**Background**

A plant that fills and stacks bags around the clock needs robot arms for palletizing. Each arm lifts one filled bag from below with a fork gripper, carries it level and sets it on a pallet. The plant runs the machines itself and pays for their repairs. About 500 arms are needed a year.

**Goals**

- Carry 180 kg at the tool flange, gripper included. Today's bags weigh 25 to 50 kg, and heavier tools will follow.
- Handle filled bags up to 350 mm wide and 120 to 180 mm thick.
- Set bags down anywhere from 1.4 to 2.6 m from the arm's vertical axis, from 150 to 1,800 mm above the floor.
- Serve pallets all round the arm, with no dead sector.
- Stack about 500 bags an hour.
- Keep hold of the bag if power or air fails.
- Let the plant's own fitters replace worn hoses and cables at the tool end without dismantling the arm.

**Constraints**

- Bags arrive on a roller conveyor with 50 mm rollers at 75 mm pitch. The gripper picks from between the rollers.
- The tool flange follows ISO 9409-1-125-6-M10, so that other grippers fit.
- Everything that stands on the floor fits within 1.2 m × 1.2 m, plugs not counted.
- The arm, its gripper and all it stands on weigh no more than 1,700 kg together, for the plant's hoist.
- Supply is 400 V three-phase, 24 V and air at 6 bar. The drives and controls stand in a separate cabinet, and the arm plugs into it.
- Indoors, in abrasive dust, with hosing down: IP65.
- Price matters, but a stopped line costs more. This is a machine of the middle class, not the cheapest.

## Design

## From the lowest layer to the highest

The shut tines' undersides lie 532 mm below the tool flange. They dip 16 mm more as they swing open, because their tips lie √(105² + 332²) = 348 mm from the jaw's pivot and the tines only 332 mm below it. So the flange must work from 698 to 2,348 mm above the floor.

I put the shoulder 350 mm out from the waist axis and 675 mm above the foot. The link arm is 1,350 mm long and the forearm 1,220 mm. The flange hangs 280 mm ahead of the wrist and 250 mm below it. On a 900 mm pedestal this reaches 2,941 mm at the lowest layer and 2,988 mm at the highest. Folded, with the forearm 125° below level, it comes in to 1,228 mm at the lowest layer, and closer than that higher up.

## Choices that shape the arm

| Question | Chosen | Rejected, and why |
|---|---|---|
| Where the foot stands | 900 mm pedestal | On the floor, the same arm reaches only 2,000 mm at the top layer, as the wrist lets the forearm rise 30° at most. |
| Keeping the bag level | A driven wrist pitch axis, A5 | Levelling rods. The forearm turns 155° against the level, so a rod's lever shrinks to sin 12.5° = 0.22 of its crank. On a 150 mm crank, 570 N·m then needs nearly 18 kN, and play in the pins is magnified alike. |
| Carrying the arm's weight | Gas-loaded cylinder at the shoulder | The drive alone: about 9,800 N·m against a reducer rated 4,900. A coil spring going from 20 to 25 kN over 257 mm has 19 N/mm, so it starts out stretched by 1 m. The pins are 516 mm apart. |
| Ending a turn of more than 360° | A lever that the column tips over | A fixed stop blocks part of the circle. Software alone leaves the cables unprotected. |

The axes are waist A1, shoulder A2, elbow A3, wrist pitch A5 and tool A6. A1 turns ±185°.

## Torque at full stretch

Motor torque × ratio × 0.85 gives the rated figures. For A2 that is 26 × 219 × 0.85 = 4,840 N·m, taken as 4,800. The motors are rated for this up to 2,400 rpm, and 3,400 on the wrist's, so full speed is for short moves.

| Axis | Weight asks, N·m | Rated / peak, N·m | Motor speed at full axis speed |
|---|---|---|---|
| A1 | none | 3,600 / 9,000 | 3,330 rpm of 4,000 |
| A2 | 4,400 | 4,800 / 12,250 | 3,910 of 4,000 |
| A3 | 3,500 | 4,600 / 12,250 | 3,970 of 4,000 |
| A5 | 570 | 720 / 1,900 | 4,930 of 5,000 |
| A6 | none | 330 / 950 | 3,390 of 5,000 |

The payload alone gives A5 180 × 9.81 × 0.28 = 494 N·m, A3 2,650 and A2 5,020. The rest is the arm's own weight, an estimate until the castings are weighed.

The counterbalancer has a 60 mm bore and a 40 mm rod, so 1,571 mm² × 12.7 MPa = 20 kN with the link upright. Near level it pulls 23 kN on a 234 mm lever and takes 5,400 N·m off A2.

All reducers are cycloidal, and their own main bearings carry the joints. A1 and A6 are hollow, so cables rise through the waist and air reaches the gripper through the tool axis. Each has a spur stage that sets its motor to one side.

## Picking between rollers

The rollers leave 25 mm gaps. Tines of 15 mm at 75 mm pitch have 5 mm on each side. Each jaw has six, of S355 rod. With the rated load of 1,280 N and 820 N from the press plate, a tine carries 175 N at up to 175 mm, which is 92 MPa. Today's 50 kg bags make it 57 MPa. The welds at the finger bar are bent with every bag, over 4 million times a year, so their fatigue must be worked out before release.

The gap between tines and raised press plate is 201 mm, and the plate's 100 mm stroke reaches down to 101 mm. Beside a 180 mm thick bag the arms of the jaws leave 391 mm.

An 80 mm cylinder shuts each jaw with about 230 N·m. The loaded tines push it open with at most (640 + 410) N × 0.105 m = 110 N·m. The valves are bistable and stay put without power, and a check valve traps the air. But trapped air leaks, and a burst hose frees it at once, so each jaw cylinder must get a spring-set clamp on its rod before the design is released. It must hold 110 N·m / 0.093 m = 1,180 N and grip whenever the jaw is shut, not only when the supply fails, yet let go while the jaw moves either way. None of the three valves gives air in that way, so the clamps need a fourth, with a spring return. Its hoses are to be worked out, and whether a clamp fits the 57 mm of rod then bare between barrel and lock nut is to be checked.

## Pieces for 500 arms a year

| Pieces | Material | Process | What it asks of the shape |
|---|---|---|---|
| Base, column, link arm | Ductile iron | Sand casting, milled | 1.5° draft, 3 mm stock, core openings |
| Forearm, wrist housing | Aluminium A356 | Sand casting, milled | Thick screw bosses, plugged tooling holes |
| Pedestal | Steel S235 | Sawn box section and cut plate, welded | Seat milled after welding |
| Spur gears | 16MnCr5 | Hobbed, case-hardened | Backlash for distortion |
| Stop and balancer pins, cable tube, seal sleeve | 42CrMo4 | Turned, hardened, ground | Ground steps only where they fit or seal |
| Stop lever | Wear steel 450 HB | Flame-cut, bored | Flat outline |
| Gripper plate, spacer, hangers | Aluminium 6061-T6 | Laser-cut or turned | Flat or round blanks |
| Press plate | Stainless steel 304 | Laser-cut, bent | Two open bends |

At this volume a pattern pays for itself, and one casting joins reducer seats, gear room and beam. Iron suits the link arm because it is stiff and sits near the shoulder. The forearm and wrist are aluminium because iron would weigh 2.6 times as much at the far end.

Motors, reducers, counterbalancer, air cylinders, valves, rotary union, seals and buffers are bought. The three main motors are alike, and so are the two wrist motors, which keeps the spares few.

## Cables that twist, and a section that wears

The loom lies along the waist axis for 650 mm, so 185° becomes 285° a metre. The thickest cable bears 291, so the main motors get single cores instead of one thick cable. Outside, the cables run in conduit along the arm.

The gripper's hose and bus wear first at the wrist. They form a section of their own, which unplugs at a box on the forearm and at the rotary union, and lifts out of hinged clamps. The gripper's own hose and lead come out of a window in the spacer and are connected at the valves.

## Assembly follows the screws

1. Weld the pedestal, then mill its seat.
2. Fit the waist reducer and cable tube under the column. Screw the column to the base from below, with the base on trestles.
3. Bolt the base to the pedestal, then add link arm, forearm and wrist, with their reducers already on.
4. Fit each motor, with its gear already on, once its joint is screwed together, and charge the counterbalancer in place.
5. Lay the cables along the arm.
6. Build the gripper on the bench and bolt it up with six M10 screws. The press plate goes on last, because it covers them.
7. Fill the gear rooms with grease and set the axes with an 8 mm gauge pin; A6 has a mark.

## Check against the brief

| Target | Verdict |
|---|---|
| 180 kg at the flange | Torque met on A3 and A5. A2's is to be checked once the castings are weighed: an estimated 4,400 of 4,800 N·m, before the neck is thickened. Missed at the wrist's neck, which is too thin in fatigue; it must be thickened and tested. The tilting loads on the reducers' bearings are to be worked out against the maker's ratings, and tested |
| 1.4 to 2.6 m, from 150 to 1,800 mm | Met: 1,228 to 2,941 mm at the worst height |
| Bags 350 wide, 120 to 180 thick | Met: 391 mm wide, 101 to 201 thick |
| All round | Met: 370° |
| 500 bags an hour | To be tested. A 90° swing takes about 1.3 s of the 7.2 s for each bag |
| Bag held without power or air | Missed: held only while the trapped air lasts. To be tested for leakage, and again with the clamps and no air |
| Hoses and cables at the tool end | Met for the gripper's hose and bus; for the hose and lead on the rotary union's turning half, the gripper must come off first. Missed for the wrist motors' cables, which run in one length from the base; a worn end costs the whole length, so they need plugs on the forearm before release. Room for the four pairs, where the thin conduit starts, has to be worked out |
| Roller gaps | Met: 5 mm each side, so the conveyor must be well aligned |
| ISO flange | Met: six M10 on a 125 mm circle, 80 H7 centring bore, 10 mm pin hole |
| 1.2 m × 1.2 m | Met: 1,030 × about 1,070 mm |
| 1,700 kg | Met: 1,463 kg, partly estimated |
| 400 V, 24 V, 6 bar; separate cabinet | Met: 400 V motors, 24 V brakes and electronics, 6 bar valves, all plugged in at the base |
| IP65 | To be tested, as is the wear of seals and the jaws' dry bushes in abrasive dust |
| Middle price | Not costed: castings and bought units have to be priced first |

The model doesn't have the changes due before release yet: it still lacks the jaw cylinders' rod clamps with their valve and the plugs for the wrist motors' cables, and still has the waist stop's lever, pins and bosses unstrengthened, the wrist's neck too thin and the loom mast too short.

I accept these weak spots, the first three only until they are mended:

- A full-speed run into the waist stop is a crash. I estimate 200 kN on the pin with a 50 kg bag and 330 kN with 180 kg, but lever and pins bear only 300. Stop and reducer are then inspected. The full load is a tenth too much, so lever, pins and their bosses must be strengthened before release. A thicker pin needs a lever that leans further, so pins, lever and anvils have to be laid out together.
- The wrist's neck sees about ±39 MPa against a fatigue limit near 55. This is an estimate to be tested. Cast aluminium above a hanging load asks for a factor of about 2, not 1.4, so the neck must be thickened before release, which eats into A2's margin. It has to become 2 / 1.4 = 1.4 times as strong. The forearm's stop lug passes 5 mm from one side of it and A5's cables run round the other, so its new shape has to be worked out with both.
- The cable twist has only 2% in hand: the loom needs 185 / 291 = 0.636 m free and has 0.65. A taller loom mast, for more free length, is to be worked out before release. A full crash takes the waist to about 197°, which is 303° a metre, so the loom is then inspected too.
- A hole in the forearm's nose stays open. The room behind it holds nothing electric and has a drain.

design.py (build123d, millimetres) builds the pieces and their assembly, and ends with product, the parts list, where each made piece names the folder of its shop programs. Its other words: bodies: what moves as one, the first standing still; joins: how the copies of a body hold; joints: a tree, each at 0 in the pose drawn; stops: copies that meet at the end of a range; loops: pins that close a linkage; couples: gears, screws, belts and cables; followers: pushed along until they touch; order: each copy with the way it comes from, and how far; show: about six seconds of the product at work; stands: false if it is held, hung or bolted down; mounted: what a wall, door or bench holds; pushed: stays until it is moved on; carries: the load of its use; yearly: how many are made in a year; spec: the ratings, loads, sizes and flows of such a product; drives: what moves each axis; tools: tool points with their payload; harnesses: wires and cables with their ends, holds and runs, cut to length; tolerances: datums, sizes and fits that matter, by piece. Part 1 of 5:

FILE: design.py
"""Five-axis palletizing robot for 180 kg on a pedestal, with a fork gripper for bags."""
import math
from bisect import bisect
from collections import namedtuple
from functools import cache
from itertools import accumulate

from build123d import *


# ---------------------------------------------------------------- axes and pose
PEDESTAL_H = 900
SHOULDER_X, SHOULDER_Z = 350, 675
LINK_L, ARM_L = 1350, 1220
WRIST_X, WRIST_DROP = 280, 250
POSE = {"A1": 15, "A2": -61, "A3": 151, "A6": 10}
POSE["A5"] = -POSE["A2"] - POSE["A3"]  # the flange stays level
# The controller drives A5 against A2 and A3, so its range is what keeps the flange level over the envelope
LIMITS = {"A1": (-185, 185), "A2": (-140, -5), "A3": (0, 155), "A5": (-125, 30), "A6": (-350, 350)}
JAW_OPEN = 45
STOCK = 3  # on the castings' machined faces
DRAFT = 1.5

# ---------------------------------------------------------------- standard sizes
Metric = namedtuple("Metric", "pitch core clear head key")
M = {3: Metric(0.5, 2.5, 3.4, 5.5, 2.5), 4: Metric(0.7, 3.3, 4.5, 7, 3), 5: Metric(0.8, 4.2, 5.5, 8.5, 4), 6: Metric(1, 5, 6.6, 10, 5),
     8: Metric(1.25, 6.8, 9, 13, 6), 10: Metric(1.5, 8.5, 11, 16, 8), 12: Metric(1.75, 10.2, 13.5, 18, 10), 16: Metric(2, 14, 17.5, 24, 14),
     24: Metric(3, 21, 26, 36, 36)}
Bolts = namedtuple("Bolts", "count radius size start")
# Locating pins DIN 6321 go in pairs: a round one centres, and a sword pin, with its lands across the line between them, only clocks.
Locator = namedtuple("Locator", "d height land lead shank shank_l")
FOOT_DOWEL, SPACER_DOWEL = Locator(16, 22, 3.5, 4, 12, 12), Locator(8, 10, 1.6, 2, 6, 9)
LOCATOR_UNDER, LOCATOR_OVER = 0.01, 0.03  # the shanks are n6 and the heads g6; the heads' holes are reamed over size
TOOLING_D = 8  # holes by which the castings are screwed to the machine's table
GAUGE_D = 8  # a gauge pin passes through a pair of reamed holes when its axis stands at the mastering angle
MASTERING = {"A1": 0, "A2": -90, "A3": 90, "A5": -90, "A6": 0}

# ---------------------------------------------------------------- drives
Motor = namedtuple("Motor", "square plate body length spigot bolts shaft reach collar key end_screw sockets screw_l")
MAIN_MOTOR = Motor(180, 18, 166, 250, 114.3, Bolts(4, 100, 12, 45), 35, 79, 20, (10, 3.3), 12, (205, 26, 23), 40)
WRIST_MOTOR = Motor(110, 10, 108, 185, 95, Bolts(4, 65, 8, 45), 19, 50, 12, (6, 2.8), 8, (165, 14, 20), 25)
SPIGOT_DEPTH = 6
MOTOR_BOSS = 6  # bosses in the gear rooms keep the motor screws' holes blind
MOTOR_SCREW_TORQUE = {12: 80, 8: 23}  # N m, class 8.8: under half of the pull that strips 1.8 d of thread in A356
FACE_CORD, FACE_GLAND = 2, (2.8, 1.5)  # an O-ring under a flange, and the width and depth of its recess: squeezed 25%
# In-line cycloidal reducers: z = 0 is the face that the case sits on, and the motor lies toward +z.
Inline = namedtuple("Inline", "flange thick pilot pilot_l inner inner_l outer outer_l carrier face case_bolts out_bolts pocket motor_at motor")
MAIN_GEAR = Inline(325, 30, 284, 14, 270, 45, 280, 80, 250, 90, Bolts(16, 152, 12, 11.25), Bolts(12, 90, 16, 15), 62, 95, MAIN_MOTOR)
PITCH_GEAR = Inline(190, 16, 152, 10, 140, 28, 156, 33, 130, 40, Bolts(12, 86, 8, 15), Bolts(10, 46, 10, 0), 44, 66, WRIST_MOTOR)
# Where the output screws pass through a carrier, O-rings in the link's seat shut their holes in: one outside, and one inside if the seat has a core hole.
CARRIER_RINGS, FACE_GROOVE = {MAIN_GEAR: (215, 145), PITCH_GEAR: (112,)}, (4, 2.3)  # their bores; width and depth of the groove: squeezed 23%
# Hollow cycloidal reducers, each with a spur stage ahead of it.
Hollow = namedtuple("Hollow", "case height pilot pilot_l carrier face bore case_bolts out_bolts hub hub_at spigot hub_bolts module wheel pinion width web motor_at azimuth motor")
WAIST_GEAR = Hollow(472, 108, 400, 10, 330, 118, 100, Bolts(18, 222, 12, 10), Bolts(16, 135, 16, 11.25), 156, 26, 110, Bolts(6, 66, 8, 0), 2.5, 99, 25, 28, 14, 105, 120, MAIN_MOTOR)
TOOL_GEAR = Hollow(210, 40, 166, 8, 140, 44, 58, Bolts(6, 94, 10, 32), Bolts(12, 50, 8, 15), 96, 40, 66, Bolts(6, 41, 5, 0), 2, 75, 35, 18, 10, 90, 122, WRIST_MOTOR)
TOOL_TAPER = (7, 20)  # the tool reducer's case narrows toward the flange
RATIO = {"A1": 42, "A2": 219, "A3": 209, "A5": 171, "A6": 36.5}
BACKLASH = 0.08  # off each gear's teeth, with room for what the quench moves
# An in-line reducer's input gear is keyed to its motor on the bench, and a screw draws it against the shaft's collar: friction there bears twice the motor's peak.
DRAW_SCREW_L, INPUT_LEAD, INPUT_PLAY = {MAIN_GEAR: 65, PITCH_GEAR: 45}, 2, 1  # the chamfer on its teeth, and the room round them
MAIN_DOWEL, WRIST_DOWEL = (8, 20), (6, 16)  # one clocks each reducer's case, and one its carrier

# ---------------------------------------------------------------- end stops
OVERRUN = 1.5  # a buffer is met this many degrees past the range
BUFFER, BUFFER_H, BUFFER_PLATE, BUFFER_PITCH = (60, 50), 60, 5, 36  # of A2 and A3
PITCH_BUFFER_D, PITCH_BUFFER_H, PITCH_BUFFER_STUD = 30, 25, 14
# A1 makes more than one turn, so a pin on the column tips a lever on the base from one buffer over to the other.
# One horn of the lever's hammer head stays on the pin's upright side until the wing has crushed its buffer and lands on a cast anvil.
TOGGLE_R, TOGGLE_Z, TOGGLE_T, TOGGLE_PLAY, TOGGLE_BOSS = 306, 96, 60, 0.5, 90
TOGGLE_L, TOGGLE_HORN, TOGGLE_SPREAD = 226, 15, 8.5  # pivot to horn, the horn's radius, and its angle from the middle
TOGGLE_HUB, TOGGLE_WING, TOGGLE_NECK, TOGGLE_UNDERCUT = 52, 156, (20, 160, 25), 38  # the neck: half width, foot, radius
TOGGLE_CORE = (54, 5)  # the pin's hole is cored from inside, to this far behind the boss's face
TOGGLE_CRUSH = 17  # degrees from the buffer's face to the anvil
WAIST_BUFFER, WAIST_BUFFER_H, WAIST_BUFFER_X, WAIST_BUFFER_Z, ANVIL_X = (80, 60), 70, 95, 42, (141, 160)
Pin = namedtuple("Pin", "grip length lead")
STOP_PIN, TOGGLE_PIN = Pin(80, 162, 2), Pin(TOGGLE_T + 2 * TOGGLE_PLAY, 150, 1)
STOP_PIN_R, STOP_PIN_D, STOP_PIN_NOSE, STOP_PIN_HEAD, STOP_PIN_SPOT = 320, 65, 60, 74, 80
STOP_PIN_REACH = STOP_PIN_R * math.sin(math.radians(LIMITS["A1"][1] + OVERRUN - 180)) + STOP_PIN_NOSE / 2
TOGGLE_LEAN = math.degrees(math.asin((STOP_PIN_REACH + TOGGLE_HORN) / TOGGLE_L)) + TOGGLE_SPREAD

# ---------------------------------------------------------------- pedestal and base
TABLE, TABLE_T, TABLE_HOLE = 930, 30, 440
TABLE_SEAT = 2  # the robot's seat is milled this deep after welding
LEG, BEAM_H, TUBE_WALL, TUBE_R, LEG_INSET = 100, 110, 8, 12, 10
FOOT_PLATE, FOOT_PLATE_T, ANCHOR_PITCH = 220, 20, 154  # for M20 anchors
FOOT_R, FOOT_T, DRUM_R, DRUM_TOP, BASE_WALL = 400, 26, 252, 228, 20
FOOT_BOLT_R, FOOT_BOLT_SPREAD, FOOT_SPOT = 350, 12, 58
FOOT_WASHER, EYE_SPOT = (25, 56, 6), 40
WAIST_Z = 340  # underside of the rotating column
DECK_TOP, DECK_UNDER = WAIST_Z - WAIST_GEAR.face, 188
BOX_REAR, BOX_FRONT, BOX_HALF, BOX_TOP, BOX_FLOOR, BOX_RIM = -520, -266, 150, 200, 18, 24  # junction box
ENTRY_X, ENTRY_D, ENTRY_L = -262, 60, 24  # where the loom leaves the junction box
RATING_AZIMUTHS, RATING_R, RATING_Z, RATING = (-58, 58), 270, 145, (150, 100)
TUBE_OD, TUBE_ID, TUBE_PILOT_L, TUBE_L, TUBE_TRACK = 95, 85, 36, 230, 30
TUBE_FLANGE, TUBE_FLANGE_T, TUBE_BOLTS, DECK_BORE_R = 124, 8, Bolts(6, 56, 5, 0), 66
SEAL_OD, SEAL_T = 120, 12  # DIN 3760 95 x 120 x 12

# ---------------------------------------------------------------- column, link arm and counterbalancer
RING_R, BARREL_R = 237, 172
NECK_ROWS = [(366, 80, 215, -66, 112, 2.5), (400, 78, 285, -60, 124, 3), (440, 82, 372, -34, 118, 3.5), (500, 98, 440, -3, 99, 4.5),
             (570, 132, 470, 3, 92, 5), (650, 176, 486, 5, 90, 5), (700, 205, 480, 7, 88, 5)]  # z, x0, x1, y0, y1, fullness
NECK_WALL, NECK_WINDOW = 22, (215, 99, 486)
NECK_FLOOR = [(110, 446), (114, 424, 8), (215, 411, 40), (264, 416, 30), (326, 446)]
HORN_TOP = 572  # the accumulator swings down to 14 from this edge when the link arm leans back onto its buffer
HORN = [(-446, HORN_TOP, 50), (-100, HORN_TOP, 20), (-94, 645, 20), (-30, 645, 70), (45, 600, 70), (90, 470, 120), (165, 392), (-190, 380), (-446, 478, 50)]
HORN_Y, HORN_T = -83, 30
PIVOT = (-390, 520)  # the counterbalancer's rear pin
CRANK_R = 240  # its front pin, from A2
PIN_SEAT, PIN_BOSS_END, EYE_Y, EYE_W = -80, -146, -172, 40
PIN_D, PIN_NOSE, PIN_HEAD, PIN_HEAD_T, PIN_SPOT = 40, 35, 54, 6, 64
EAR_AZIMUTH, EAR_R, EAR_PITCH = -125, 270, 50
HUB_R, SKIRT_Y, SKIRT_BORE = 190, -16, 167
CAM_R, CAM_FROM, CAM_TO = 222, -58, 65  # the shoulder's stop cam, in degrees ahead of the link
BUFFER_R, BUFFER_Y, ABUTMENT = 224, -43, 55  # the shoulder's buffers bear on cast abutments
CAM_GAUGE = (208, -30)  # radius and angle
LINK_ROWS = [(-70, -280, -170, -80, 80, 3), (60, -340, -120, -132, 132, 4), (200, -354, -160, -124, 124, 5), (400, -364, -192, -110, 110, 5.5),
             (650, -375, -214, -102, 102, 5.5), (900, -384, -232, -98, 98, 5.5), (1080, -382, -234, -102, 102, 5), (1200, -358, -222, -118, 118, 4),
             (1300, -318, -200, -130, 130, 3.5)]
LINK_WALL, LINK_WEB = 15, 30
LINK_PADS = [(110, -356), (1060, -392)]  # x and y of the conduit holders' seats
LINK_PAD_Z = 22
LINK_CORE_HOLES, CORE_HOLE_D = ((480, -199), (860, -230)), 70
ELBOW_Y = -150  # where the elbow reducer sits on the forearm
HEAD_R, HEAD_END, HEAD_TILT, COVER_R, COVER_Y = 182, -156, 14, 128, -294
HEAD_RINGS = [(HEAD_END - 20, HEAD_R, 0), (-215, HEAD_R, 0.1), (-262, HEAD_R - 1, 0.45), (-305, HEAD_R - 6, 0.85),
              (-330, HEAD_R - 17, 1), (-342, HEAD_R - 36, 1), (-346, COVER_R - 12, 1)]  # y, radius, share of the tilt
COVER_BOLTS = Bolts(6, 119, 5, -18)
LEDGE_R, COVER_RING = 107, 220  # the cover's seat and its O-ring
LINK_EYES = [(330, -272, 134), (1080, -308, 122)]  # bosses for M12 eyebolts
SCOOP_ANGLE, SCOOP_Y, SCOOP_DEPTH, SCOOP_SLOPE = 55, -248, 7, 15
LINK_NUB = Pos(740, -256, -116)  # a small boss under the beam
STOP_LUG_Y, STOP_LUG_TAILS = (-234, -161), ([(175, -126)], [(214, 180), (175, 215), (160, 180)])

# ---------------------------------------------------------------- forearm and wrist
ARM_ROWS = [(-128, -112, 46, -50, 92, (5, 4), 0), (-96, -122, 56, -80, 152, (6, 4), 0), (-45, -126, 60, -110, 174, (7, 4), 0), (60, -126, 60, -115, 176, (7, 4), 0),
            (220, -126, 60, -84, 176, (7, 4), 0), (420, -126, 58, -62, 176, (7, 4), 0), (650, -128, 48, -58, 174, (7, 4), 0), (930, -134, 16, -72, 134, (6, 4), 0),
            (1130, -137, -24, -86, 102, (5, 4), 0), (1225, -135, -32, -88, 90, (4, 4), 0)]
ARM_WALL, ARM_BARREL_R, ARM_FAR, MOTOR_POCKET_R = 14, 168, 66, 146
NOSE_R, NOSE_Y, NOSE_FACE, NOSE_HOLE, NOSE_HOLE_X = 98, -140, -22, 100, 1188
STOP_R, STOP_Y, STOP_REACH, STOP_FACES = 215, -196, 230, (34, 54)  # the block that meets the elbow's buffers; its faces, in degrees above the forearm
ELBOW_STOPS = (LIMITS["A3"][0] - 12, LIMITS["A3"][1])  # nothing meets just past the stretched end, so that buffer lies further round
DOG_R, DOG_Y, DOG_ANGLE, DOG_HALF = 120, 4, 90, 12  # the lug under the nose that meets the wrist's buffers, and its half width in degrees
LOAD_PADS, LOAD_PAD_Z = (-50, 335), 190
ARM_CORE_HOLES = ((420, -36, -62), (800, -48, -64))
ARM_SEATS = [(575, -123, 40), (995, -130, -5)]  # of the twin conduit holders
ARM_BRACKET_SEAT = (370, -121, 44)
SEAT_L = 92
PITCH_Y = 14  # where the pitch reducer sits on the wrist
WRIST_RING_R, WRIST_R, FLANGE_T = 97, 112, 20
WRIST_UNDER = -WRIST_DROP + FLANGE_T + TOOL_GEAR.face
WRIST_NECK_UNDER, WRIST_NECK_TOP = -182, -100  # at the drum
WRIST_NECK = [(-40, -82), (90, 20), (150, WRIST_NECK_TOP, 40), (215, WRIST_NECK_TOP), (215, WRIST_NECK_UNDER), (85, WRIST_NECK_UNDER, 60)]
FIN_AZIMUTH, FIN_T, FIN_R, FIN_HOLES = -135, 24, 156, [(138, -128), (138, -156)]
FIN_OUTLINE = [(100, -178), (FIN_R, -172, 10), (FIN_R, -114, 10), (126, -114, 10), (116, -126, 8), (100, -126)]
FLANGE_D, FLANGE_BORE, FLANGE_BOLTS, DOWEL_D = 160, 80, Bolts(6, 62.5, 10, 30), 10  # ISO 9409-1-125-6-M10

# ---------------------------------------------------------------- gripper: x along the bag, z = 0 at the tool flange
SPACER_H, SPACER_BORE, SPACER_SPIGOT = 124, 62, 6
WINDOW, WINDOW_AZIMUTH, WINDOW_Z = (44, 68), 120, -60
# The rotary union's rotor ends just under the tool flange. A screw through the spacer drives it by a slot, whose end is seen in the window
ROTOR_END, ROTOR_SLOT, DRIVE_Z, DRIVE_SINK, DRIVE_SCREW_L = -32, (9, 15), -13, (16, 33), 30
SIGHT_D, SIGHT_Z = 25, -72  # the round hole opposite the window
PLATE, PLATE_T, PLATE_R = (496, 570), 12, 60
PLATE_UNDER = -SPACER_H - PLATE_T
JAW_Y, JAW_DROP = 160, 56  # the jaw shafts, from the middle and below the plate
HANGER_X, HANGER_T, HANGER_W, HANGER_PITCH = 220, 20, 72, 48
JAW_BEARING, HANGER_BORE = (25, 47, 12), 46.98  # sealed 6005 in an N7 seat
SHAFT_D, SWING_T, SWING_HUB = 30, 12, 28
LEVER_L, LEVER_LEAN, CYLINDER_X, CLEVIS_PIN = 94, 25, 170, 16  # the shut jaw's lever stands nearly square to its cylinder
BAR, BAR_DROP = (414, 30, 20), 190
FINGERS, FINGER_PITCH, FINGER_D = 6, 75, 15  # the tines pass between the 50 rollers of a pick conveyor of 75 pitch
FINGER_OUT, FINGER_TOP, KNEE_DROP, KNEE_R, TINE = 70, 184, 332, 32, 175
SWING_X = FINGER_PITCH  # midway between two fingers
CYLINDER_BORE, CYLINDER_SQUARE, CYLINDER_PITCH, CYLINDER_L, CYLINDER_SCREW = 80, 95.5, 72, 124, 10  # ISO 21287 with a stroke of 70
PIVOT_BLOCK, PIVOT_HEIGHT, PIVOT_REAR, PIVOT_FRONT = 95, 90, -20, 40
BUSH_D, BUSH_L, BUSH_FLANGE = 28, 21.5, (35, 1.5)
PRESS_X, PRESS_BODY, PRESS_STROKE, PRESS_PITCH, YOKE_T = 96, (48, 120, 160), 100, 80, 14
PAD, PAD_T, PAD_LIP, PAD_ANGLE, PAD_BEND = (420, 220), 3, (290, 40), 30, 4

# ---------------------------------------------------------------- conduit
CONDUIT_D, GUIDE_D, THIN_D, LOOM_D = 53, 64, 35, 36
HOLDER_H, THIN_H, TWIN_H, HOLDER_PITCH, HOLDER_FOOT = 46, 36, 104, 56, 8
CLIP_D, CLIP_T, CLIP_RING = 16, 2, (0, 20, 11.5)
BRACKET_T, BRACKET_BEND = 6, 8
Angle = namedtuple("Angle", "width toe heel height")  # the foot runs from y = toe to heel, where the leg stands
COLUMN_ANGLE, ARM_ANGLE = Angle(84, -18, 185, 230), Angle(80, -16, 36, 205)
MAST_ANGLE = Angle(290, -20, 40, 103)  # it holds the loom high on the waist's axis, so that the twist has a long way
COVER_T, LID_T, PANEL_T, RATING_T, BOARD_T = 3, 3, 4, 1, 1.6
GASKET_T, GASKET_GAP, LIMITER_D = 6, 4, 10  # closed-cell foam, squeezed by a third until the cover sits on steel sleeves


# ================================================================ modelling aids
SUB = Mode.SUBTRACT
HERE, FLIP = Location(), Rot(180, 0, 0)
ALONG_Y, ALONG_X = Rot(-90, 0, 0), Rot(0, 90, 0)  # turn z onto +y, onto +x
Hole = namedtuple("Hole", "at d depth tap thread blind ream")  # at: the mouth, with z out of the metal


def polar(radius, angle):
    return radius * math.cos(math.radians(angle)), radius * math.sin(math.radians(angle))


def circle_of(bolts, at=HERE):
    return [at * Pos(*polar(bolts.radius, bolts.start + 360 * k / bolts.count)) for k in range(bolts.count)]


def flipped(places):
    return [at * FLIP for at in places]


def lifted(places, height):
    return [at * Pos(0, 0, height) for at in places]


def grid(dx, dy, at=HERE):
    return [at * Pos(x, y) for x in sorted({-dx / 2, dx / 2}) for y in sorted({-dy / 2, dy / 2})]


def outline(points):
    """A face through corners (x, y) or (x, y, radius)."""
    face = Face(Wire.make_polygon([p[:2] for p in points]))
    for x, y, radius in (p for p in points if len(p) > 2 and p[2]):
        face = face.fillet_2d(radius, [face.vertices().sort_by_distance((x, y, 0))[0]])
    return face


def oblong(x0, x1, y0, y1, radius=0):
    return [(x0, y0, radius), (x1, y0, radius), (x1, y1, radius), (x0, y1, radius)]


def centred(width, height, radius=0):
    return oblong(-width / 2, width / 2, -height / 2, height / 2, radius)


def hexagon(flats):
    return [polar(flats / math.sqrt(3), 60 * k) for k in range(6)]


def turn(points, at=HERE, mode=Mode.ADD, arc=360):
    """Revolves a profile of (radius, z) about the z of at."""
    revolve(outline(points).moved(at * Rot(90, 0, 0)), Axis(at), arc, mode=mode)


def disc(d, z0, z1, at=HERE, mode=Mode.ADD, bore=0):
    turn(oblong(bore / 2, d / 2, z0, z1), at, mode)


def prism(points, z0, z1, at=HERE, mode=Mode.ADD):
    extrude(outline(points).moved(at * Pos(0, 0, z0)), z1 - z0, dir=Plane(at).z_dir, mode=mode)


def drafted(x0, x1, y0, y1, radius, z0, z1, at=HERE, mode=Mode.ADD, draft=DRAFT):
    """A block with round corners that narrows from z0 to z1."""
    lean = abs(z1 - z0) * math.tan(math.radians(draft))
    loft([outline(oblong(x0 + s, x1 - s, y0 + s, y1 - s, radius)).moved(at * Pos(0, 0, z)) for s, z in ((0, z0), (lean, z1))], ruled=True, mode=mode)


def blend(body, radius):
    """Rounds the crease that the last feature left."""
    fillet(body.edges(Select.NEW), radius)


def seat(d, depth, at, lead=1):
    """A bore with a lead-in."""
    turn([(0, -depth), (d / 2, -depth), (d / 2, -lead), (d / 2 + lead, 0), (0, 0)], at, SUB)


def stub(d, length, at, lead=1):
    """A round end with a lead-in, from the origin of at toward its -z."""
    turn([(0, -length), (d / 2 - lead, -length), (d / 2, lead - length), (d / 2, 0), (0, 0)], at)


def sealed_seat(d, depth, at):
    """A bore with a recess for an O-ring round its mouth."""
    disc(d + 2 * FACE_GLAND[0], -FACE_GLAND[1], 0, at, SUB)
    seat(d, depth - FACE_GLAND[1], at * Pos(0, 0, -FACE_GLAND[1]), 0.5)


def tapped(places, size, thread):
    return [Hole(at, M[size].core, thread + 3 * M[size].pitch, size, thread, True, 0) for at in places]


def tapped_through(places, size, wall):
    return [Hole(at, M[size].core, wall, size, wall, False, 0) for at in places]


def plugged(places, wall):
    """M8 x 1, for the taper plugs of a grease room."""
    return [Hole(at, 7, wall, 8, wall, False, 0) for at in places]


def plain(places, d, wall):
    return [Hole(at, d, wall, 0, 0, False, 0) for at in places]


def clear(places, size, wall):
    return plain(places, M[size].clear, wall)


def reamed(places, d, wall, over=0):
    return [Hole(at, d - 0.25, wall, 0, 0, False, d + over) for at in places]


def reamed_blind(places, d, depth, under=0):
    return [Hole(at, d - 0.25, depth, 0, 0, True, d - under) for at in places]


def drill(holes):
    """Cuts the holes; blind ones end in the drill's point."""
    cutters = []
    for hole in holes:
        r = (hole.ream or hole.d) / 2
        wall = [(hole.tap / 2, 0), (hole.tap / 2, -hole.thread)] if hole.tap else [(r, 0), (r, -hole.depth)]
        if hole.tap and hole.blind:
            wall += [(r, -hole.thread), (r, -hole.depth)]
        tip = -hole.depth - hole.blind * r / math.tan(math.radians(59))
        cutters.append(Solid.revolve(outline([(0, 0), *wall, (0, tip)]).moved(Rot(90, 0, 0)), 360, Axis.Z).moved(hole.at))
    add(cutters, mode=SUB)


def section(x, y0, y1, z0, z1, n, mid):
    """The outline across x: y0 to y1 wide at height mid, z0 to z1 high, n its fullness above and below. Both halves lean in from mid by the draft."""
    y, half, edges = (y0 + y1) / 2, (y1 - y0) / 2, []
    for high, power in zip((z1 - mid, z0 - mid), n):
        lean = math.tan(math.radians(DRAFT)) * abs(high)
        turns = [k * math.pi / 400 for k in range(401)]
        rise = [abs(math.sin(t)) ** (2 / power) if 0 < k < 400 else 0 for k, t in enumerate(turns)]
        fine = [Vector(x, y + (half - lean * r) * math.copysign(abs(math.cos(t)) ** (2 / power), math.cos(t)), mid + high * r) for t, r in zip(turns, rise)]
        run = [0, *accumulate((b - a).length for a, b in zip(fine, fine[1:]))]
        spots = [(bisect(run, s := run[-1] * k / 16) - 1, s) for k in range(1, 16)]
        points = [fine[0], *(fine[i] + (fine[i + 1] - fine[i]) * ((s - run[i]) / (run[i + 1] - run[i])) for i, s in spots), fine[-1]]
        ways = [Vector(0, -lean, way * high).normalized() * (run[-1] / 16) for way in (1, -1)]
        edges.append(Edge.make_spline(points, ways, parameters=list(range(17)), scale=False))
    return Wire(edges)


def even(rows, count):
    """Rows at even steps, on curves that pass through the given ones and never overshoot them."""
    steps = [math.hypot(b[0] - a[0], max(abs(v - u) for u, v in zip(a[1:5], b[1:5]))) for a, b in zip(rows, rows[1:])]
    rates = [[(v - u) / h for u, v in zip(a, b)] for a, b, h in zip(rows, rows[1:], steps)]
    slopes = [rates[0], *([2 * p * q / (p + q) if p * q > 0 else 0 for p, q in zip(a, b)] for a, b in zip(rates, rates[1:])), rates[-1]]
    for i in range(count):
        s, k = i * sum(steps) / (count - 1), 0
        while k < len(steps) - 1 and s > steps[k]:
            s, k = s - steps[k], k + 1
        t, h = s / steps[k], steps[k]
        yield [(1 + 2 * t) * (1 - t) ** 2 * a + t * (1 - t) ** 2 * h * p + t * t * (3 - 2 * t) * b + t * t * (t - 1) * h * q
               for a, b, p, q in zip(rows[k], rows[k + 1], slopes[k], slopes[k + 1])]


def beam(rows, wall=0, at=Plane.XY, count=24):
    """Lofts a link's body through its rows (x, y0, y1, z0, z1, fullness, mid); with a wall, the room inside it."""
    rows = [(r[0], r[1] + wall, r[2] - wall, r[3] + wall, r[4] - wall, *(r[5] if isinstance(r[5], tuple) else (r[5], r[5])), r[6] if len(r) > 6 else (r[3] + r[4]) / 2) for r in rows]
    add(Solid.make_loft([at * section(*r[:5], r[5:7], r[7]) for r in even(rows, count)]))


def core_hole(d, at):
    """A round opening in the wall that the z of at points out of, with the tapered print that carries the core."""
    turn([(0, -40), (d / 2 + 1, -40), (d / 2 - 1.5, 60), (0, 60 + d / 6)], at * Rot(0, 0, 70))


def holder_feet(at):
    return grid(HOLDER_PITCH, 0, at)


def motor_place(gear, at):
    """The motor's flange on a reducer whose case sits at at."""
    if isinstance(gear, Inline):
        return at * Pos(0, 0, gear.motor_at)
    return at * Rot(0, 0, gear.azimuth) * Pos(gear.module * (gear.wheel + gear.pinion) / 2, 0, gear.motor_at)


def motor_holes(motor, flange):
    return tapped(circle_of(motor.bolts, flange), motor.bolts.size, motor.screw_l - motor.plate + 3)


def motor_bosses(motor, roof):
    """Leaves them standing in a gear room's core."""
    r = 1.5 * motor.bolts.size
    for at in circle_of(motor.bolts, roof):
        turn([(0, 0), (r + 2, 0), (r - 2, -MOTOR_BOSS, 2), (0, -MOTOR_BOSS)], at, SUB)


def carrier_grooves(gear, at):
    width, depth = FACE_GROOVE
    for bore in CARRIER_RINGS[gear]:
        disc(bore + CORD + width, -depth, 0, output_place(gear, at), SUB, bore + CORD - width)


def output_place(gear, at):
    return at * Pos(0, 0, -gear.face)


def dowel_of(gear):
    return MAIN_DOWEL if gear.motor is MAIN_MOTOR else WRIST_DOWEL


def dowel_place(bolts, at):
    """Midway between the first two screws, with x along the radius."""
    return at * Rot(0, 0, bolts.start + 180 / bolts.count) * Pos(bolts.radius, 0)


def case_dowel(gear, at):
    """On the link that holds the case, with z out of it."""
    return dowel_place(gear.case_bolts, at) * FLIP


def carrier_dowel(gear, at):
    return dowel_place(gear.out_bolts, output_place(gear, at))


def dowel_seat(size, *places):
    """It takes half of the dowel, pressed."""
    return reamed_blind(places, size[0], size[1] / 2 + 2, 0.02)


def buffer_seat(axis, angle, way, radius, along, height=BUFFER_H):
    """Where a buffer stands whose face lies on the radius at this angle, when it is met by what turns this way about the z of axis."""
    return axis * Rot(0, 0, angle + way * OVERRUN) * Pos(radius, way * height, along) * Rot(90 * way, 0, 0)


def buffer_feet(*seats):
    return [foot for at in seats for foot in grid(BUFFER_PITCH, 0, at)]


# ================================================================ where the drives sit in their links
WAIST = Pos(0, 0, WAIST_Z)
SHOULDER = Pos(SHOULDER_X, 0, SHOULDER_Z) * ALONG_Y  # in the column
LINK_HUB, LINK_HEAD = ALONG_Y, Pos(LINK_L, 0, 0) * ALONG_Y
LINK_ELBOW = LINK_HEAD * Pos(0, 0, ELBOW_Y)
ELBOW = Pos(0, ELBOW_Y, 0) * ALONG_Y  # in the forearm
ARM_NOSE = Pos(ARM_L, 0, 0) * ALONG_Y
ARM_PITCH = ARM_NOSE * Pos(0, 0, PITCH_Y)
PITCH = Pos(0, PITCH_Y, 0) * ALONG_Y  # in the wrist
TOOL = Pos(WRIST_X, 0, WRIST_UNDER)
# With the link arm upright the counterbalancer pulls through A2.
CRANK_ANGLE = 90 + math.degrees(math.atan2(SHOULDER_Z - PIVOT[1], SHOULDER_X - PIVOT[0]))
CRANK = Rot(0, -CRANK_ANGLE, 0)
LINK_PIN = CRANK * Pos(CRANK_R, PIN_SEAT, 0) * ALONG_Y
COLUMN_PIN = Pos(PIVOT[0], PIN_SEAT, PIVOT[1]) * ALONG_Y


# ================================================================ base frame
FOOT_BOLTS = [Pos(*polar(FOOT_BOLT_R, 45 + 90 * k + way * FOOT_BOLT_SPREAD)) for k in range(4) for way in (-1, 1)]
FOOT_EYES = circle_of(Bolts(4, FOOT_BOLT_R, 16, 45))  # for the M16 swivel eyebolts of the lifting tackle
FOOT_DOWELS = grid(2 * FOOT_BOLT_R + 30, 0, Rot(0, 0, 90))
FOOT_DOWEL_HOLES = reamed(flipped(FOOT_DOWELS), FOOT_DOWEL.d, FOOT_T + 6, LOCATOR_OVER)
TOGGLE = Pos(0, -TOGGLE_R, TOGGLE_Z) * Rot(90, 0, 0)  # x forward, y up, z outward
TOGGLE_SEAT, TOGGLE_FLAT = TOGGLE * Pos(0, 0, -TOGGLE_PIN.grip / 2), (-76, 76, WAIST_BUFFER_Z - TOGGLE_Z, 116)
WAIST_BUFFERS = grid(2 * WAIST_BUFFER_X, 0, Pos(0, -TOGGLE_R, WAIST_BUFFER_Z))
WING_RISE = WAIST_BUFFER_Z + WAIST_BUFFER_H - TOGGLE_Z  # of a wing's face above the pivot
WAIST_GAUGE = Pos(0, 250)
BASE_GAUGE = Rot(0, 0, MASTERING["A1"]) * WAIST_GAUGE * Pos(0, 0, DRUM_TOP)
LID_X = (BOX_REAR + 6, BOX_FRONT - 4)
LID, LID_SIZE, LID_LAND = Pos(sum(LID_X) / 2, 0, BOX_TOP), (LID_X[1] - LID_X[0], 2 * BOX_HALF - 10), 21
LID_PITCH = [size - LID_LAND for size in LID_SIZE]
LID_SCREWS = grid(*LID_PITCH, LID) + grid(LID_PITCH[0], 0, LID) + grid(0, LID_PITCH[1], LID)
LID_EARTH = LID * Pos(20, -90)
LID_STUD = LID_EARTH * Pos(0, 0, GASKET_GAP) * FLIP
PANEL = Pos(BOX_REAR, 0, -STOCK) * Rot(0, DRAFT, 0) * Pos(0, 0, 100) * Rot(0, -90, 0) * Rot(0, 0, -90)  # x across, y up, z to the rear
PANEL_SIZE, PANEL_WINDOW = (250, 150), (200, 104)
PANEL_PITCH = (226, 128)
PANEL_SCREWS = grid(*PANEL_PITCH, PANEL) + grid(0, PANEL_PITCH[1], PANEL)
RATING_SEATS = [Rot(0, 0, angle) * Pos(RATING_R, 0, 0) * Rot(0, -DRAFT, 0) * Pos(0, 0, RATING_Z) * ALONG_X * Rot(0, 0, 90) for angle in RATING_AZIMUTHS]
RATING_PITCH = (RATING[0] - 20, RATING[1] - 20)
RATING_SCREWS = [screw for at in RATING_SEATS for screw in grid(*RATING_PITCH, at)]
BASE_HOLDER = Pos(-334, -45, BOX_FLOOR)
ENTRY = Pos(ENTRY_X, BASE_HOLDER.position.Y, BOX_FLOOR + THIN_H)
EARTH_BOSS, EARTH_BOSS_SIZE = Pos(-425, -40, BOX_FLOOR + 4), (22, 80)  # milled, and masked from the paint
EARTH_SCREWS, SERRATED = [EARTH_BOSS * Pos(0, y) for y in (-28, 0, 28)], (6.4, 11, 0.7)
BOARD_SIZE, BOARD_PITCH, SPACER_L = (180, 96), (170, 86), 12
BOARD_SEAT = Pos(-394, 72, BOX_FLOOR)
SOCKET_X, SOCKET_Y = range(-69, 20, 22), -39.1  # the resolvers' sockets on the board


def buffer_pad(way):
    """The seat of one of the waist's buffers, and beyond it the anvil, on which the lever's wing lands flat."""
    (near, far), half, tilt = ANVIL_X, TOGGLE_T / 2 + 4, math.radians(TOGGLE_CRUSH)
    top = [(x, TOGGLE_Z + (WING_RISE - x * math.sin(tilt)) / math.cos(tilt)) for x in (near, far + 5)]
    with BuildPart() as pad:
        drafted(*sorted((way * 48, way * far)), -half, half + 30, 6, 12, TOGGLE_Z, Pos(0, -TOGGLE_R))
        prism([(way * x, z) for x, z in ((0, 0), (0, WAIST_BUFFER_Z), (near - 2, WAIST_BUFFER_Z), *top, (far + 5, 0))], 0, FOOT_R, Rot(90, 0, 0), Mode.INTERSECT)
    return pad.part


@cache
def base_skin():
    with BuildPart() as skin:
        turn([(0, -STOCK), (FOOT_R, -STOCK), (FOOT_R - 1, FOOT_T + STOCK, 6), (FOOT_BOLT_R - 32, FOOT_T + STOCK, 100), (DRUM_R + 11, FOOT_T + 12, 35),
              (DRUM_R, DRUM_TOP + STOCK, 8), (0, DRUM_TOP + STOCK)])
        drafted(BOX_REAR, -180, -BOX_HALF, BOX_HALF, 16, -STOCK, BOX_TOP + STOCK)  # junction box
        for angle in RATING_AZIMUTHS:
            drafted(180, RATING_R, -86, 86, 10, 0, DRUM_TOP - 16, Rot(0, 0, angle))  # rating plate's pad
        drafted(-64, 64, TOGGLE_SEAT.position.Y - 7, -DRUM_R + 20, 10, 0, DRUM_TOP - 20)  # stop lever's boss, tied to foot and deck
        add([buffer_pad(way) for way in (-1, 1)])
        drafted(-16, 16, -20, 16, 8, 20 - DRUM_TOP, STOCK, BASE_GAUGE)
    return skin.part


@cache
def base_rooms():
    bolts, under, inner = WAIST_GEAR.out_bolts.radius, DECK_UNDER + 8, DRUM_R - BASE_WALL
    with BuildPart() as drum:
        turn([(0, -60), (inner + 8, -60), (inner + 12, -STOCK), (inner + 2, under, 24), (bolts + 28, under, 6), (bolts + 17, DECK_UNDER - STOCK), (bolts - 17, DECK_UNDER - STOCK),
              (bolts - 28, under, 6), (DECK_BORE_R, under, 14), (DECK_BORE_R, DECK_TOP + STOCK), (WAIST_GEAR.carrier / 2 - STOCK, DECK_TOP + STOCK),
              (WAIST_GEAR.carrier / 2 - STOCK, DRUM_TOP + STOCK), (WAIST_GEAR.carrier / 2 - 5, DRUM_TOP + 40), (0, DRUM_TOP + 40)])
        turn([(0, 0), (76, 0), (50, -TOGGLE_BOSS, 6), (TOGGLE_CORE[0] / 2 + 1, -TOGGLE_BOSS), (TOGGLE_CORE[0] / 2, -TOGGLE_CORE[1], 4), (0, -TOGGLE_CORE[1])], TOGGLE_SEAT, SUB)
    with BuildPart() as box:
        half = BOX_HALF - BOX_RIM
        prism(oblong(-BOX_TOP + 28, -BOX_FLOOR, -half + 8, half - 8, 12), BOX_FRONT - 60, ENTRY_X, ALONG_X)
        disc(ENTRY_D, -10, 60, ENTRY * ALONG_X)  # cable way into the drum
        drafted(BOX_REAR + BOX_RIM - 2, BOX_FRONT - BOX_RIM + 2, -half - 2, half + 2, 14, BOX_FLOOR, BOX_TOP + 40)
        prism(centred(*PANEL_WINDOW, 12), -40, 0, PANEL)
        prism(centred(*EARTH_BOSS_SIZE, 8), -10, STOCK, EARTH_BOSS, SUB)
        add(drum.part, mode=SUB)
    return drum.part, box.part


BASE_HOLES = [*clear(lifted(FOOT_BOLTS, FOOT_T), 24, FOOT_T), *clear(circle_of(WAIST_GEAR.out_bolts, Pos(0, 0, DECK_TOP)), 16, DECK_TOP - DECK_UNDER),
              *tapped(LID_SCREWS + PANEL_SCREWS, 6, 12), *tapped(RATING_SCREWS, 5, 9),
              *tapped_through(holder_feet(BASE_HOLDER), 6, BOX_FLOOR), *tapped(grid(*BOARD_PITCH, BOARD_SEAT), 3, 7), *tapped(EARTH_SCREWS, 6, 13),
              *tapped(buffer_feet(*WAIST_BUFFERS), 6, 14), *tapped_through(lifted(FOOT_EYES, FOOT_T), 16, FOOT_T),
              *FOOT_DOWEL_HOLES, *reamed_blind([BASE_GAUGE], GAUGE_D, 16), *dowel_seat(MAIN_DOWEL, carrier_dowel(WAIST_GEAR, WAIST))]


def make_base_frame():
    bolts = WAIST_GEAR.out_bolts.radius
    with BuildPart() as base:
        add(base_skin())
        add(base_rooms(), mode=SUB)
        disc(-3 * BOX_REAR, -10, 0, mode=SUB)
        disc(2 * DRUM_R + 30, DRUM_TOP, DRUM_TOP + 10, mode=SUB)
        seat(WAIST_GEAR.carrier, DRUM_TOP - DECK_TOP, Pos(0, 0, DRUM_TOP))
        disc(2 * bolts + 60, DECK_UNDER - 10, DECK_UNDER, mode=SUB)
        prism(oblong(BOX_REAR - 10, BOX_FRONT, -BOX_HALF, BOX_HALF), BOX_TOP, BOX_TOP + 10, mode=SUB)
        for spot, places in ((FOOT_SPOT, FOOT_BOLTS), (EYE_SPOT, FOOT_EYES)):
            for at in places:
                disc(spot, FOOT_T, FOOT_T + 12, at, SUB)
        prism(centred(*EARTH_BOSS_SIZE), 0, 8, EARTH_BOSS, SUB)
        prism(oblong(*TOGGLE_FLAT), 0, 8, TOGGLE_SEAT, SUB)
        seat(STOP_PIN_NOSE, TOGGLE_BOSS + 5, TOGGLE_SEAT)
        drill(BASE_HOLES)
    return base.part


# ================================================================ rotating column
COLUMN_TOP = WAIST_Z + WAIST_GEAR.motor_at
WAIST_MOTOR = motor_place(WAIST_GEAR, WAIST)
UPRIGHT = Plane((0, 0, 0), (0, 0, 1), (0, 1, 0))
SHOULDER_BUFFERS = [buffer_seat(SHOULDER, limit + end, way, BUFFER_R, BUFFER_Y) for way, limit, end in zip((-1, 1), LIMITS["A2"], (CAM_FROM, CAM_TO))]
SHOULDER_GAUGE = SHOULDER * Rot(0, 0, MASTERING["A2"] + CAM_GAUGE[1]) * Pos(CAM_GAUGE[0], 0, 34)
WAIST_DOG = WAIST * Pos(0, STOP_PIN_R, STOP_PIN.grip)
DOG_EAR, DOG_TROUGH, DOG_FLOOR = (-62, 62, -160, 54), (-32, 32, -190, -52), 34
MAST = Pos(-THIN_H - MAST_ANGLE.heel, HORN_Y - 2, 685) * ALONG_Y * Rot(0, 0, -90)  # x up
MAST_FOOT, MAST_FLAT = Pos(-103, 0), (-MAST_ANGLE.width / 2 - 5, -20, MAST_ANGLE.toe - 5, MAST_ANGLE.heel + 2)
COLUMN_EYES = [Pos(SHOULDER_X, 74, SHOULDER_Z + BARREL_R + 3), Pos(-260, HORN_Y - HORN_T / 2, HORN_TOP + 2)]  # for M12 eyebolts
EAR = WAIST * Rot(0, 0, EAR_AZIMUTH) * Pos(EAR_R, 0, 0)
COLUMN_HOLDER = Pos(-200, PIN_SEAT, HORN_TOP - 43) * ALONG_Y * Rot(0, 0, 90)
NECK_OPENING = Pos(NECK_WINDOW) * ALONG_Y
PLUG_Z, PLUG_AZIMUTHS = 418, (-85, 178)
COLUMN_PLUGS = [Pos(*polar(165, angle), PLUG_Z) for angle in PLUG_AZIMUTHS]
SHOULDER_PLUGS = circle_of(Bolts(2, 118, 8, 90), motor_place(MAIN_GEAR, SHOULDER))
COLUMN_CLIP = WAIST_MOTOR * Pos(MAIN_MOTOR.square / 2 + 5, 0, -WAIST_GEAR.motor_at - STOCK) * Rot(0, -DRAFT, 0) * Pos(0, 0, 70) * ALONG_X * Rot(0, 0, 90)


def gear_room(gear, at):
    """The grease room between an in-line reducer and its motor, with a core print at each end."""
    r, neck = gear.pilot / 2 - STOCK, gear.motor.spigot / 2 - STOCK
    turn([(0, -40 - r / 4), (r, -40), (r, gear.pocket, 8), (neck, gear.pocket), (neck, gear.motor_at + 30), (0, gear.motor_at + 30)], at)
    motor_bosses(gear.motor, at * Pos(0, 0, gear.pocket))


def gear_seats(gear, at, outer, motor_face):
    disc(2 * outer, -30, 0, at, SUB)
    seat(gear.pilot, gear.pilot_l + 1, at * FLIP)
    disc(2 * motor_face, 0, 30, motor_place(gear, at), SUB)
    sealed_seat(gear.motor.spigot, gear.motor_at - gear.pocket, motor_place(gear, at))


def pin_seat(at):
    disc(PIN_SPOT, 0, 20, at, SUB)
    seat(PIN_D, PIN_SEAT - PIN_BOSS_END + 10, at)


def dog_ear():
    """The stop pin's boss, on a floor and two ribs."""
    with BuildPart() as ear:
        drafted(*DOG_EAR, 45, -STOP_PIN.grip - STOCK, STOCK, WAIST_DOG)
        drafted(*DOG_TROUGH, 20, 2 * STOCK, DOG_FLOOR - STOP_PIN.grip, WAIST_DOG, SUB, 3)
    return ear.part


@cache
def column_skin():
    under, top, half = WAIST_Z - STOCK, COLUMN_TOP + STOCK, MAIN_MOTOR.square / 2 + 5
    with BuildPart() as skin:
        turn([(0, under), (RING_R, under), (RING_R - 1.5, 384, 14), (205, 408, 30), (70, 430, 6), (68, top), (0, top)])  # ring
        drafted(-half, half, -half, half, 22, under - COLUMN_TOP, STOCK, WAIST_MOTOR)  # waist motor's boss
        drafted(-60, 22, -46, 46, 16, -STOCK, 24, EAR)
        drafted(140, RING_R - 5, -55, 55, 25, 360, PLUG_Z, Rot(0, 0, PLUG_AZIMUTHS[0]))  # the grease plug's boss, wide enough for a vise's jaw
        turn([(0, -STOCK), (BARREL_R, -STOCK), (BARREL_R, MAIN_GEAR.motor_at + STOCK, 8), (0, MAIN_GEAR.motor_at + STOCK)], SHOULDER)  # shoulder
        beam(NECK_ROWS, at=UPRIGHT, count=16)
        blend(skin, 6)
        for way, at in zip((-1, 1), SHOULDER_BUFFERS):
            (x, y), face = (size / 2 for size in BUFFER), 4 - BUFFER_Y
            corners = [(-74, face, 0), (-x, face, 0), (-x, -y, 4), (x + 2, -y, 4), (x + 2, face + 50, 30), (-74, face + 50, 0)]
            prism([(u, way * v, r) for u, v, r in corners], -ABUTMENT, 0, at)  # buffer's abutment
        prism([(-44, -22), (14, -12, 10), (14, 12, 10), (-44, 22)], -30, 0, SHOULDER_GAUGE)
        add(dog_ear())
        prism(HORN, -HORN_Y, HORN_T - HORN_Y, Rot(90, 0, 0))  # counterbalancer's horn
        turn([(0, STOCK), (PIN_SPOT / 2 - 5, STOCK), (44, -10), (44, PIN_BOSS_END - PIN_SEAT, 6), (0, PIN_BOSS_END - PIN_SEAT)], COLUMN_PIN)
        prism(centred(80, 32, 8), -10, STOCK, COLUMN_HOLDER)  # loom holder's pad
        for at in COLUMN_EYES:
            disc(HORN_T - 2, -16, 0, at)
    return skin.part


@cache
def column_rooms():
    r, spigot = WAIST_GEAR.pilot / 2 - STOCK, MAIN_MOTOR.spigot / 2 - STOCK
    with BuildPart() as waist:
        turn([(0, WAIST_Z - 50), (r - 2, WAIST_Z - 50), (r, WAIST_Z - STOCK), (r, 388, 22), (52, 412), (52, COLUMN_TOP + STOCK), (50, COLUMN_TOP + 40), (0, COLUMN_TOP + 40)])
        turn([(0, -88), (spigot, -88, 5), (spigot, STOCK), (spigot - 2, 40), (0, 40)], WAIST_MOTOR)  # room for the pinion
    with BuildPart() as shoulder:
        gear_room(MAIN_GEAR, SHOULDER)
    with BuildPart() as neck:
        beam(NECK_ROWS[2:-1], NECK_WALL, UPRIGHT, 10)
        prism(NECK_FLOOR, -90, 8, Rot(90, 0, 0))
        disc(2 * BARREL_R - 4, -80, 160, SHOULDER, SUB)
        prism([(SHOULDER_X + 52, 400), (520, 400), (520, 700), (100, 700), (100, 590), (SHOULDER_X + 52, 590)], -160, 80, Rot(90, 0, 0), SUB)
        disc(CORE_HOLE_D, -50, 50, NECK_OPENING)
    with BuildPart() as dog:
        r, under = STOP_PIN_D / 2 - STOCK, -STOP_PIN.grip - STOCK
        turn([(0, under - 30), (r - 2, under - 30), (r, under), (r, STOCK), (r - 2, 30), (0, 30)], WAIST_DOG)
    return waist.part, shoulder.part, neck.part, dog.part


COLUMN_HOLES = [*tapped(flipped(circle_of(WAIST_GEAR.case_bolts, WAIST)), 12, 22), *motor_holes(MAIN_MOTOR, WAIST_MOTOR),
                *clear(circle_of(MAIN_GEAR.case_bolts, motor_place(MAIN_GEAR, SHOULDER)), 12, MAIN_GEAR.motor_at),
                *motor_holes(MAIN_MOTOR, motor_place(MAIN_GEAR, SHOULDER)), *tapped(buffer_feet(*SHOULDER_BUFFERS), 6, 14),
                *plugged(SHOULDER_PLUGS, MAIN_GEAR.motor_at - MAIN_GEAR.pocket), *tapped(COLUMN_EYES, 12, 22), *tapped(holder_feet(MAST * MAST_FOOT), 8, 16),
                *dowel_seat(MAIN_DOWEL, case_dowel(WAIST_GEAR, WAIST), case_dowel(MAIN_GEAR, SHOULDER)),
                *reamed([WAIST * WAIST_GAUGE * FLIP], GAUGE_D, DOG_FLOOR), *reamed([SHOULDER_GAUGE], GAUGE_D, 30),
                *tapped_through(flipped(grid(0, EAR_PITCH, EAR)), 10, 24), *tapped([*holder_feet(COLUMN_HOLDER), COLUMN_CLIP], 6, 14)]
COLUMN_PLUG_HOLES = plugged(COLUMN_PLUGS, 28)


def make_rotating_column():
    with BuildPart() as column:
        add(column_skin())
        add(column_rooms(), mode=SUB)
        disc(4 * RING_R, -10, 0, WAIST, SUB)
        seat(WAIST_GEAR.pilot, WAIST_GEAR.pilot_l + 1, WAIST * FLIP)
        disc(140, COLUMN_TOP, COLUMN_TOP + 10, mode=SUB)
        prism(centred(MAIN_MOTOR.square + 10, MAIN_MOTOR.square + 10, 20), 0, 10, WAIST_MOTOR, SUB)
        seat(SEAL_OD, SEAL_T, Pos(0, 0, COLUMN_TOP))
        sealed_seat(MAIN_MOTOR.spigot, SPIGOT_DEPTH, WAIST_MOTOR)
        gear_seats(MAIN_GEAR, SHOULDER, BARREL_R + 2, BARREL_R + 2)
        prism(centred(84, 36), 0, 10, COLUMN_HOLDER, SUB)
        prism(oblong(*MAST_FLAT, 11), 0, 10, MAST, SUB)
        disc(STOP_PIN_SPOT, 0, 10, WAIST_DOG, SUB)
        seat(STOP_PIN_D, STOP_PIN.grip, WAIST_DOG)
        pin_seat(COLUMN_PIN)
        drill(COLUMN_HOLES + COLUMN_PLUG_HOLES)
    return column.part


# ================================================================ link arm
LINK_HOLDERS = [Pos(x, y, LINK_PAD_Z) * ALONG_Y * FLIP for x, y in LINK_PADS]
LINK_OPENINGS = [Pos(*at) * ALONG_Y for at in LINK_CORE_HOLES]
LINK_EARTH = LINK_HOLDERS[0] * Pos(24, -52)  # on the holder's bare seat
HUB_SEAT, HEAD_SEAT = -MAIN_GEAR.face, ELBOW_Y - MAIN_GEAR.face
PILOT_DEPTH = 6
ELBOW_ENDS = [(way, limit - face) for way, limit, face in zip((-1, 1), ELBOW_STOPS, reversed(STOP_FACES))]
ELBOW_BUFFERS = [buffer_seat(LINK_HEAD, angle, way, STOP_R, STOP_Y) * Rot(0, 0, 90) for way, angle in ELBOW_ENDS]
ELBOW_GAUGE = Rot(0, 0, -sum(STOP_FACES) / 2) * Pos(HEAD_R, 0, STOP_Y) * ALONG_X  # about A3, in the forearm
COVER = LINK_HEAD * Pos(0, 0, COVER_Y) * FLIP

LINK_TOOLING = [*plain(circle_of(Bolts(6, 52, 0, 30), LINK_HEAD * Pos(0, 0, HEAD_SEAT)), TOOLING_D, LINK_WEB),
                *plain([LINK_HUB * Pos(*polar(208, 45), SKIRT_Y)], TOOLING_D, 56)]


@cache
def link_skin():
    with BuildPart() as skin:
        turn([(0, SKIRT_Y + STOCK), (HUB_R, SKIRT_Y + STOCK), (HUB_R, -175, 200), (136, -328, 70), (0, -328)], LINK_HUB)  # hub
        loft([Face(Wire.make_circle(r)).moved(LINK_HEAD * Pos(0, 0, y) * Rot(0, -HEAD_TILT * tilt, 0)) for y, r, tilt in HEAD_RINGS])  # head
        turn([(0, HEAD_END + 5), (SKIRT_BORE - 2, HEAD_END + 5), (HEAD_R, HEAD_END + 2), (HEAD_R, HEAD_END - 20), (0, HEAD_END - 20)], LINK_HEAD)
        beam(LINK_ROWS)
        blend(skin, 30)
        add(stop_cam())
        add(link_lug())
        blend(skin, 8)
        for x, y in LINK_PADS:
            turn([(0, y + 30), (74, y + 30), (52, y - 1.5), (0, y - 5)], Pos(x, 0, 0) * ALONG_Y)  # conduit holder's pad
            blend(skin, 15)
        add([stop_lug(*end, tail) for end, tail in zip(ELBOW_ENDS, STOP_LUG_TAILS)])
        for at in LINK_EYES:
            turn([(0, -28), (22, -28), (17, 0, 2), (0, 0)], Pos(*at))
        turn([(0, 32), (18, 32), (11, 0, 3), (0, 0)], LINK_NUB)
        drafted(-48, 26, -80, 80, 10, 8, -SCOOP_DEPTH, LINK_HEAD * Rot(0, 0, SCOOP_ANGLE) * Pos(HEAD_R, 0, SCOOP_Y) * ALONG_X * Rot(0, SCOOP_SLOPE, 0), SUB, 40)
    return skin.part


def parting_draft(y0, y1, x):
    """Trims a lug so that it thins from the parting toward its tip."""
    prism([(0, y0), (-260, y0 + 5), (-260, y1 - 5), (0, y1), (260, y1 - 5), (260, y0 + 5)], x - 300, x + 300, ALONG_X, Mode.INTERSECT)


def stop_cam():
    """Its ends rise to the buffers' whole faces."""
    tip, half = BUFFER_R + BUFFER[0] / 2, BUFFER[1] / 2 + 1.5
    with BuildPart() as cam:
        turn(oblong(HUB_R - 6, CAM_R, -80, 0), LINK_HUB * Rot(0, 0, CAM_FROM), arc=CAM_TO - CAM_FROM)
        for way, end in ((-1, CAM_FROM), (1, CAM_TO)):
            prism([polar(HUB_R, end), polar(tip, end), (*polar(tip, end - 8 * way), 30), polar(CAM_R - 10, end - 34 * way)], -80, 0, LINK_HUB)
        parting_draft(BUFFER_Y - half, BUFFER_Y + half, 0)
    return cam.part


def stop_lug(way, angle, tail):
    """The lug behind one of the elbow's buffers; its tail runs out into the head."""
    outer, face = STOP_R + BUFFER[1] / 2 + 2, Rot(0, 0, angle + way * OVERRUN) * Pos(0, way * BUFFER_H)
    corners = [(*tuple((face * Pos(x, way * y)).position)[:2], r) for x, y, r in ((155, 0, 0), (outer, 0, 2), (outer - 6, 32, 20))]
    with BuildPart() as lug:
        prism(corners + [polar(*point) for point in tail], *STOP_LUG_Y, LINK_HEAD)
        parting_draft(*STOP_LUG_Y, LINK_L)
    return lug.part


def link_lug():
    """The counterbalancer's lug, thinner toward its tip."""
    with BuildPart() as lug:
        prism([(150, -100), (CRANK_R + 44, -30, 40), (CRANK_R + 44, 30, 40), (150, 100)], PIN_BOSS_END - 10, PIN_SEAT + 10, CRANK * ALONG_Y)
        prism([(-100, PIN_BOSS_END - 3), (-100, PIN_SEAT + 7), (-300, PIN_SEAT + 1), (-300, PIN_BOSS_END + 3)], -200, 200, ALONG_X, Mode.INTERSECT)
    return lug.part
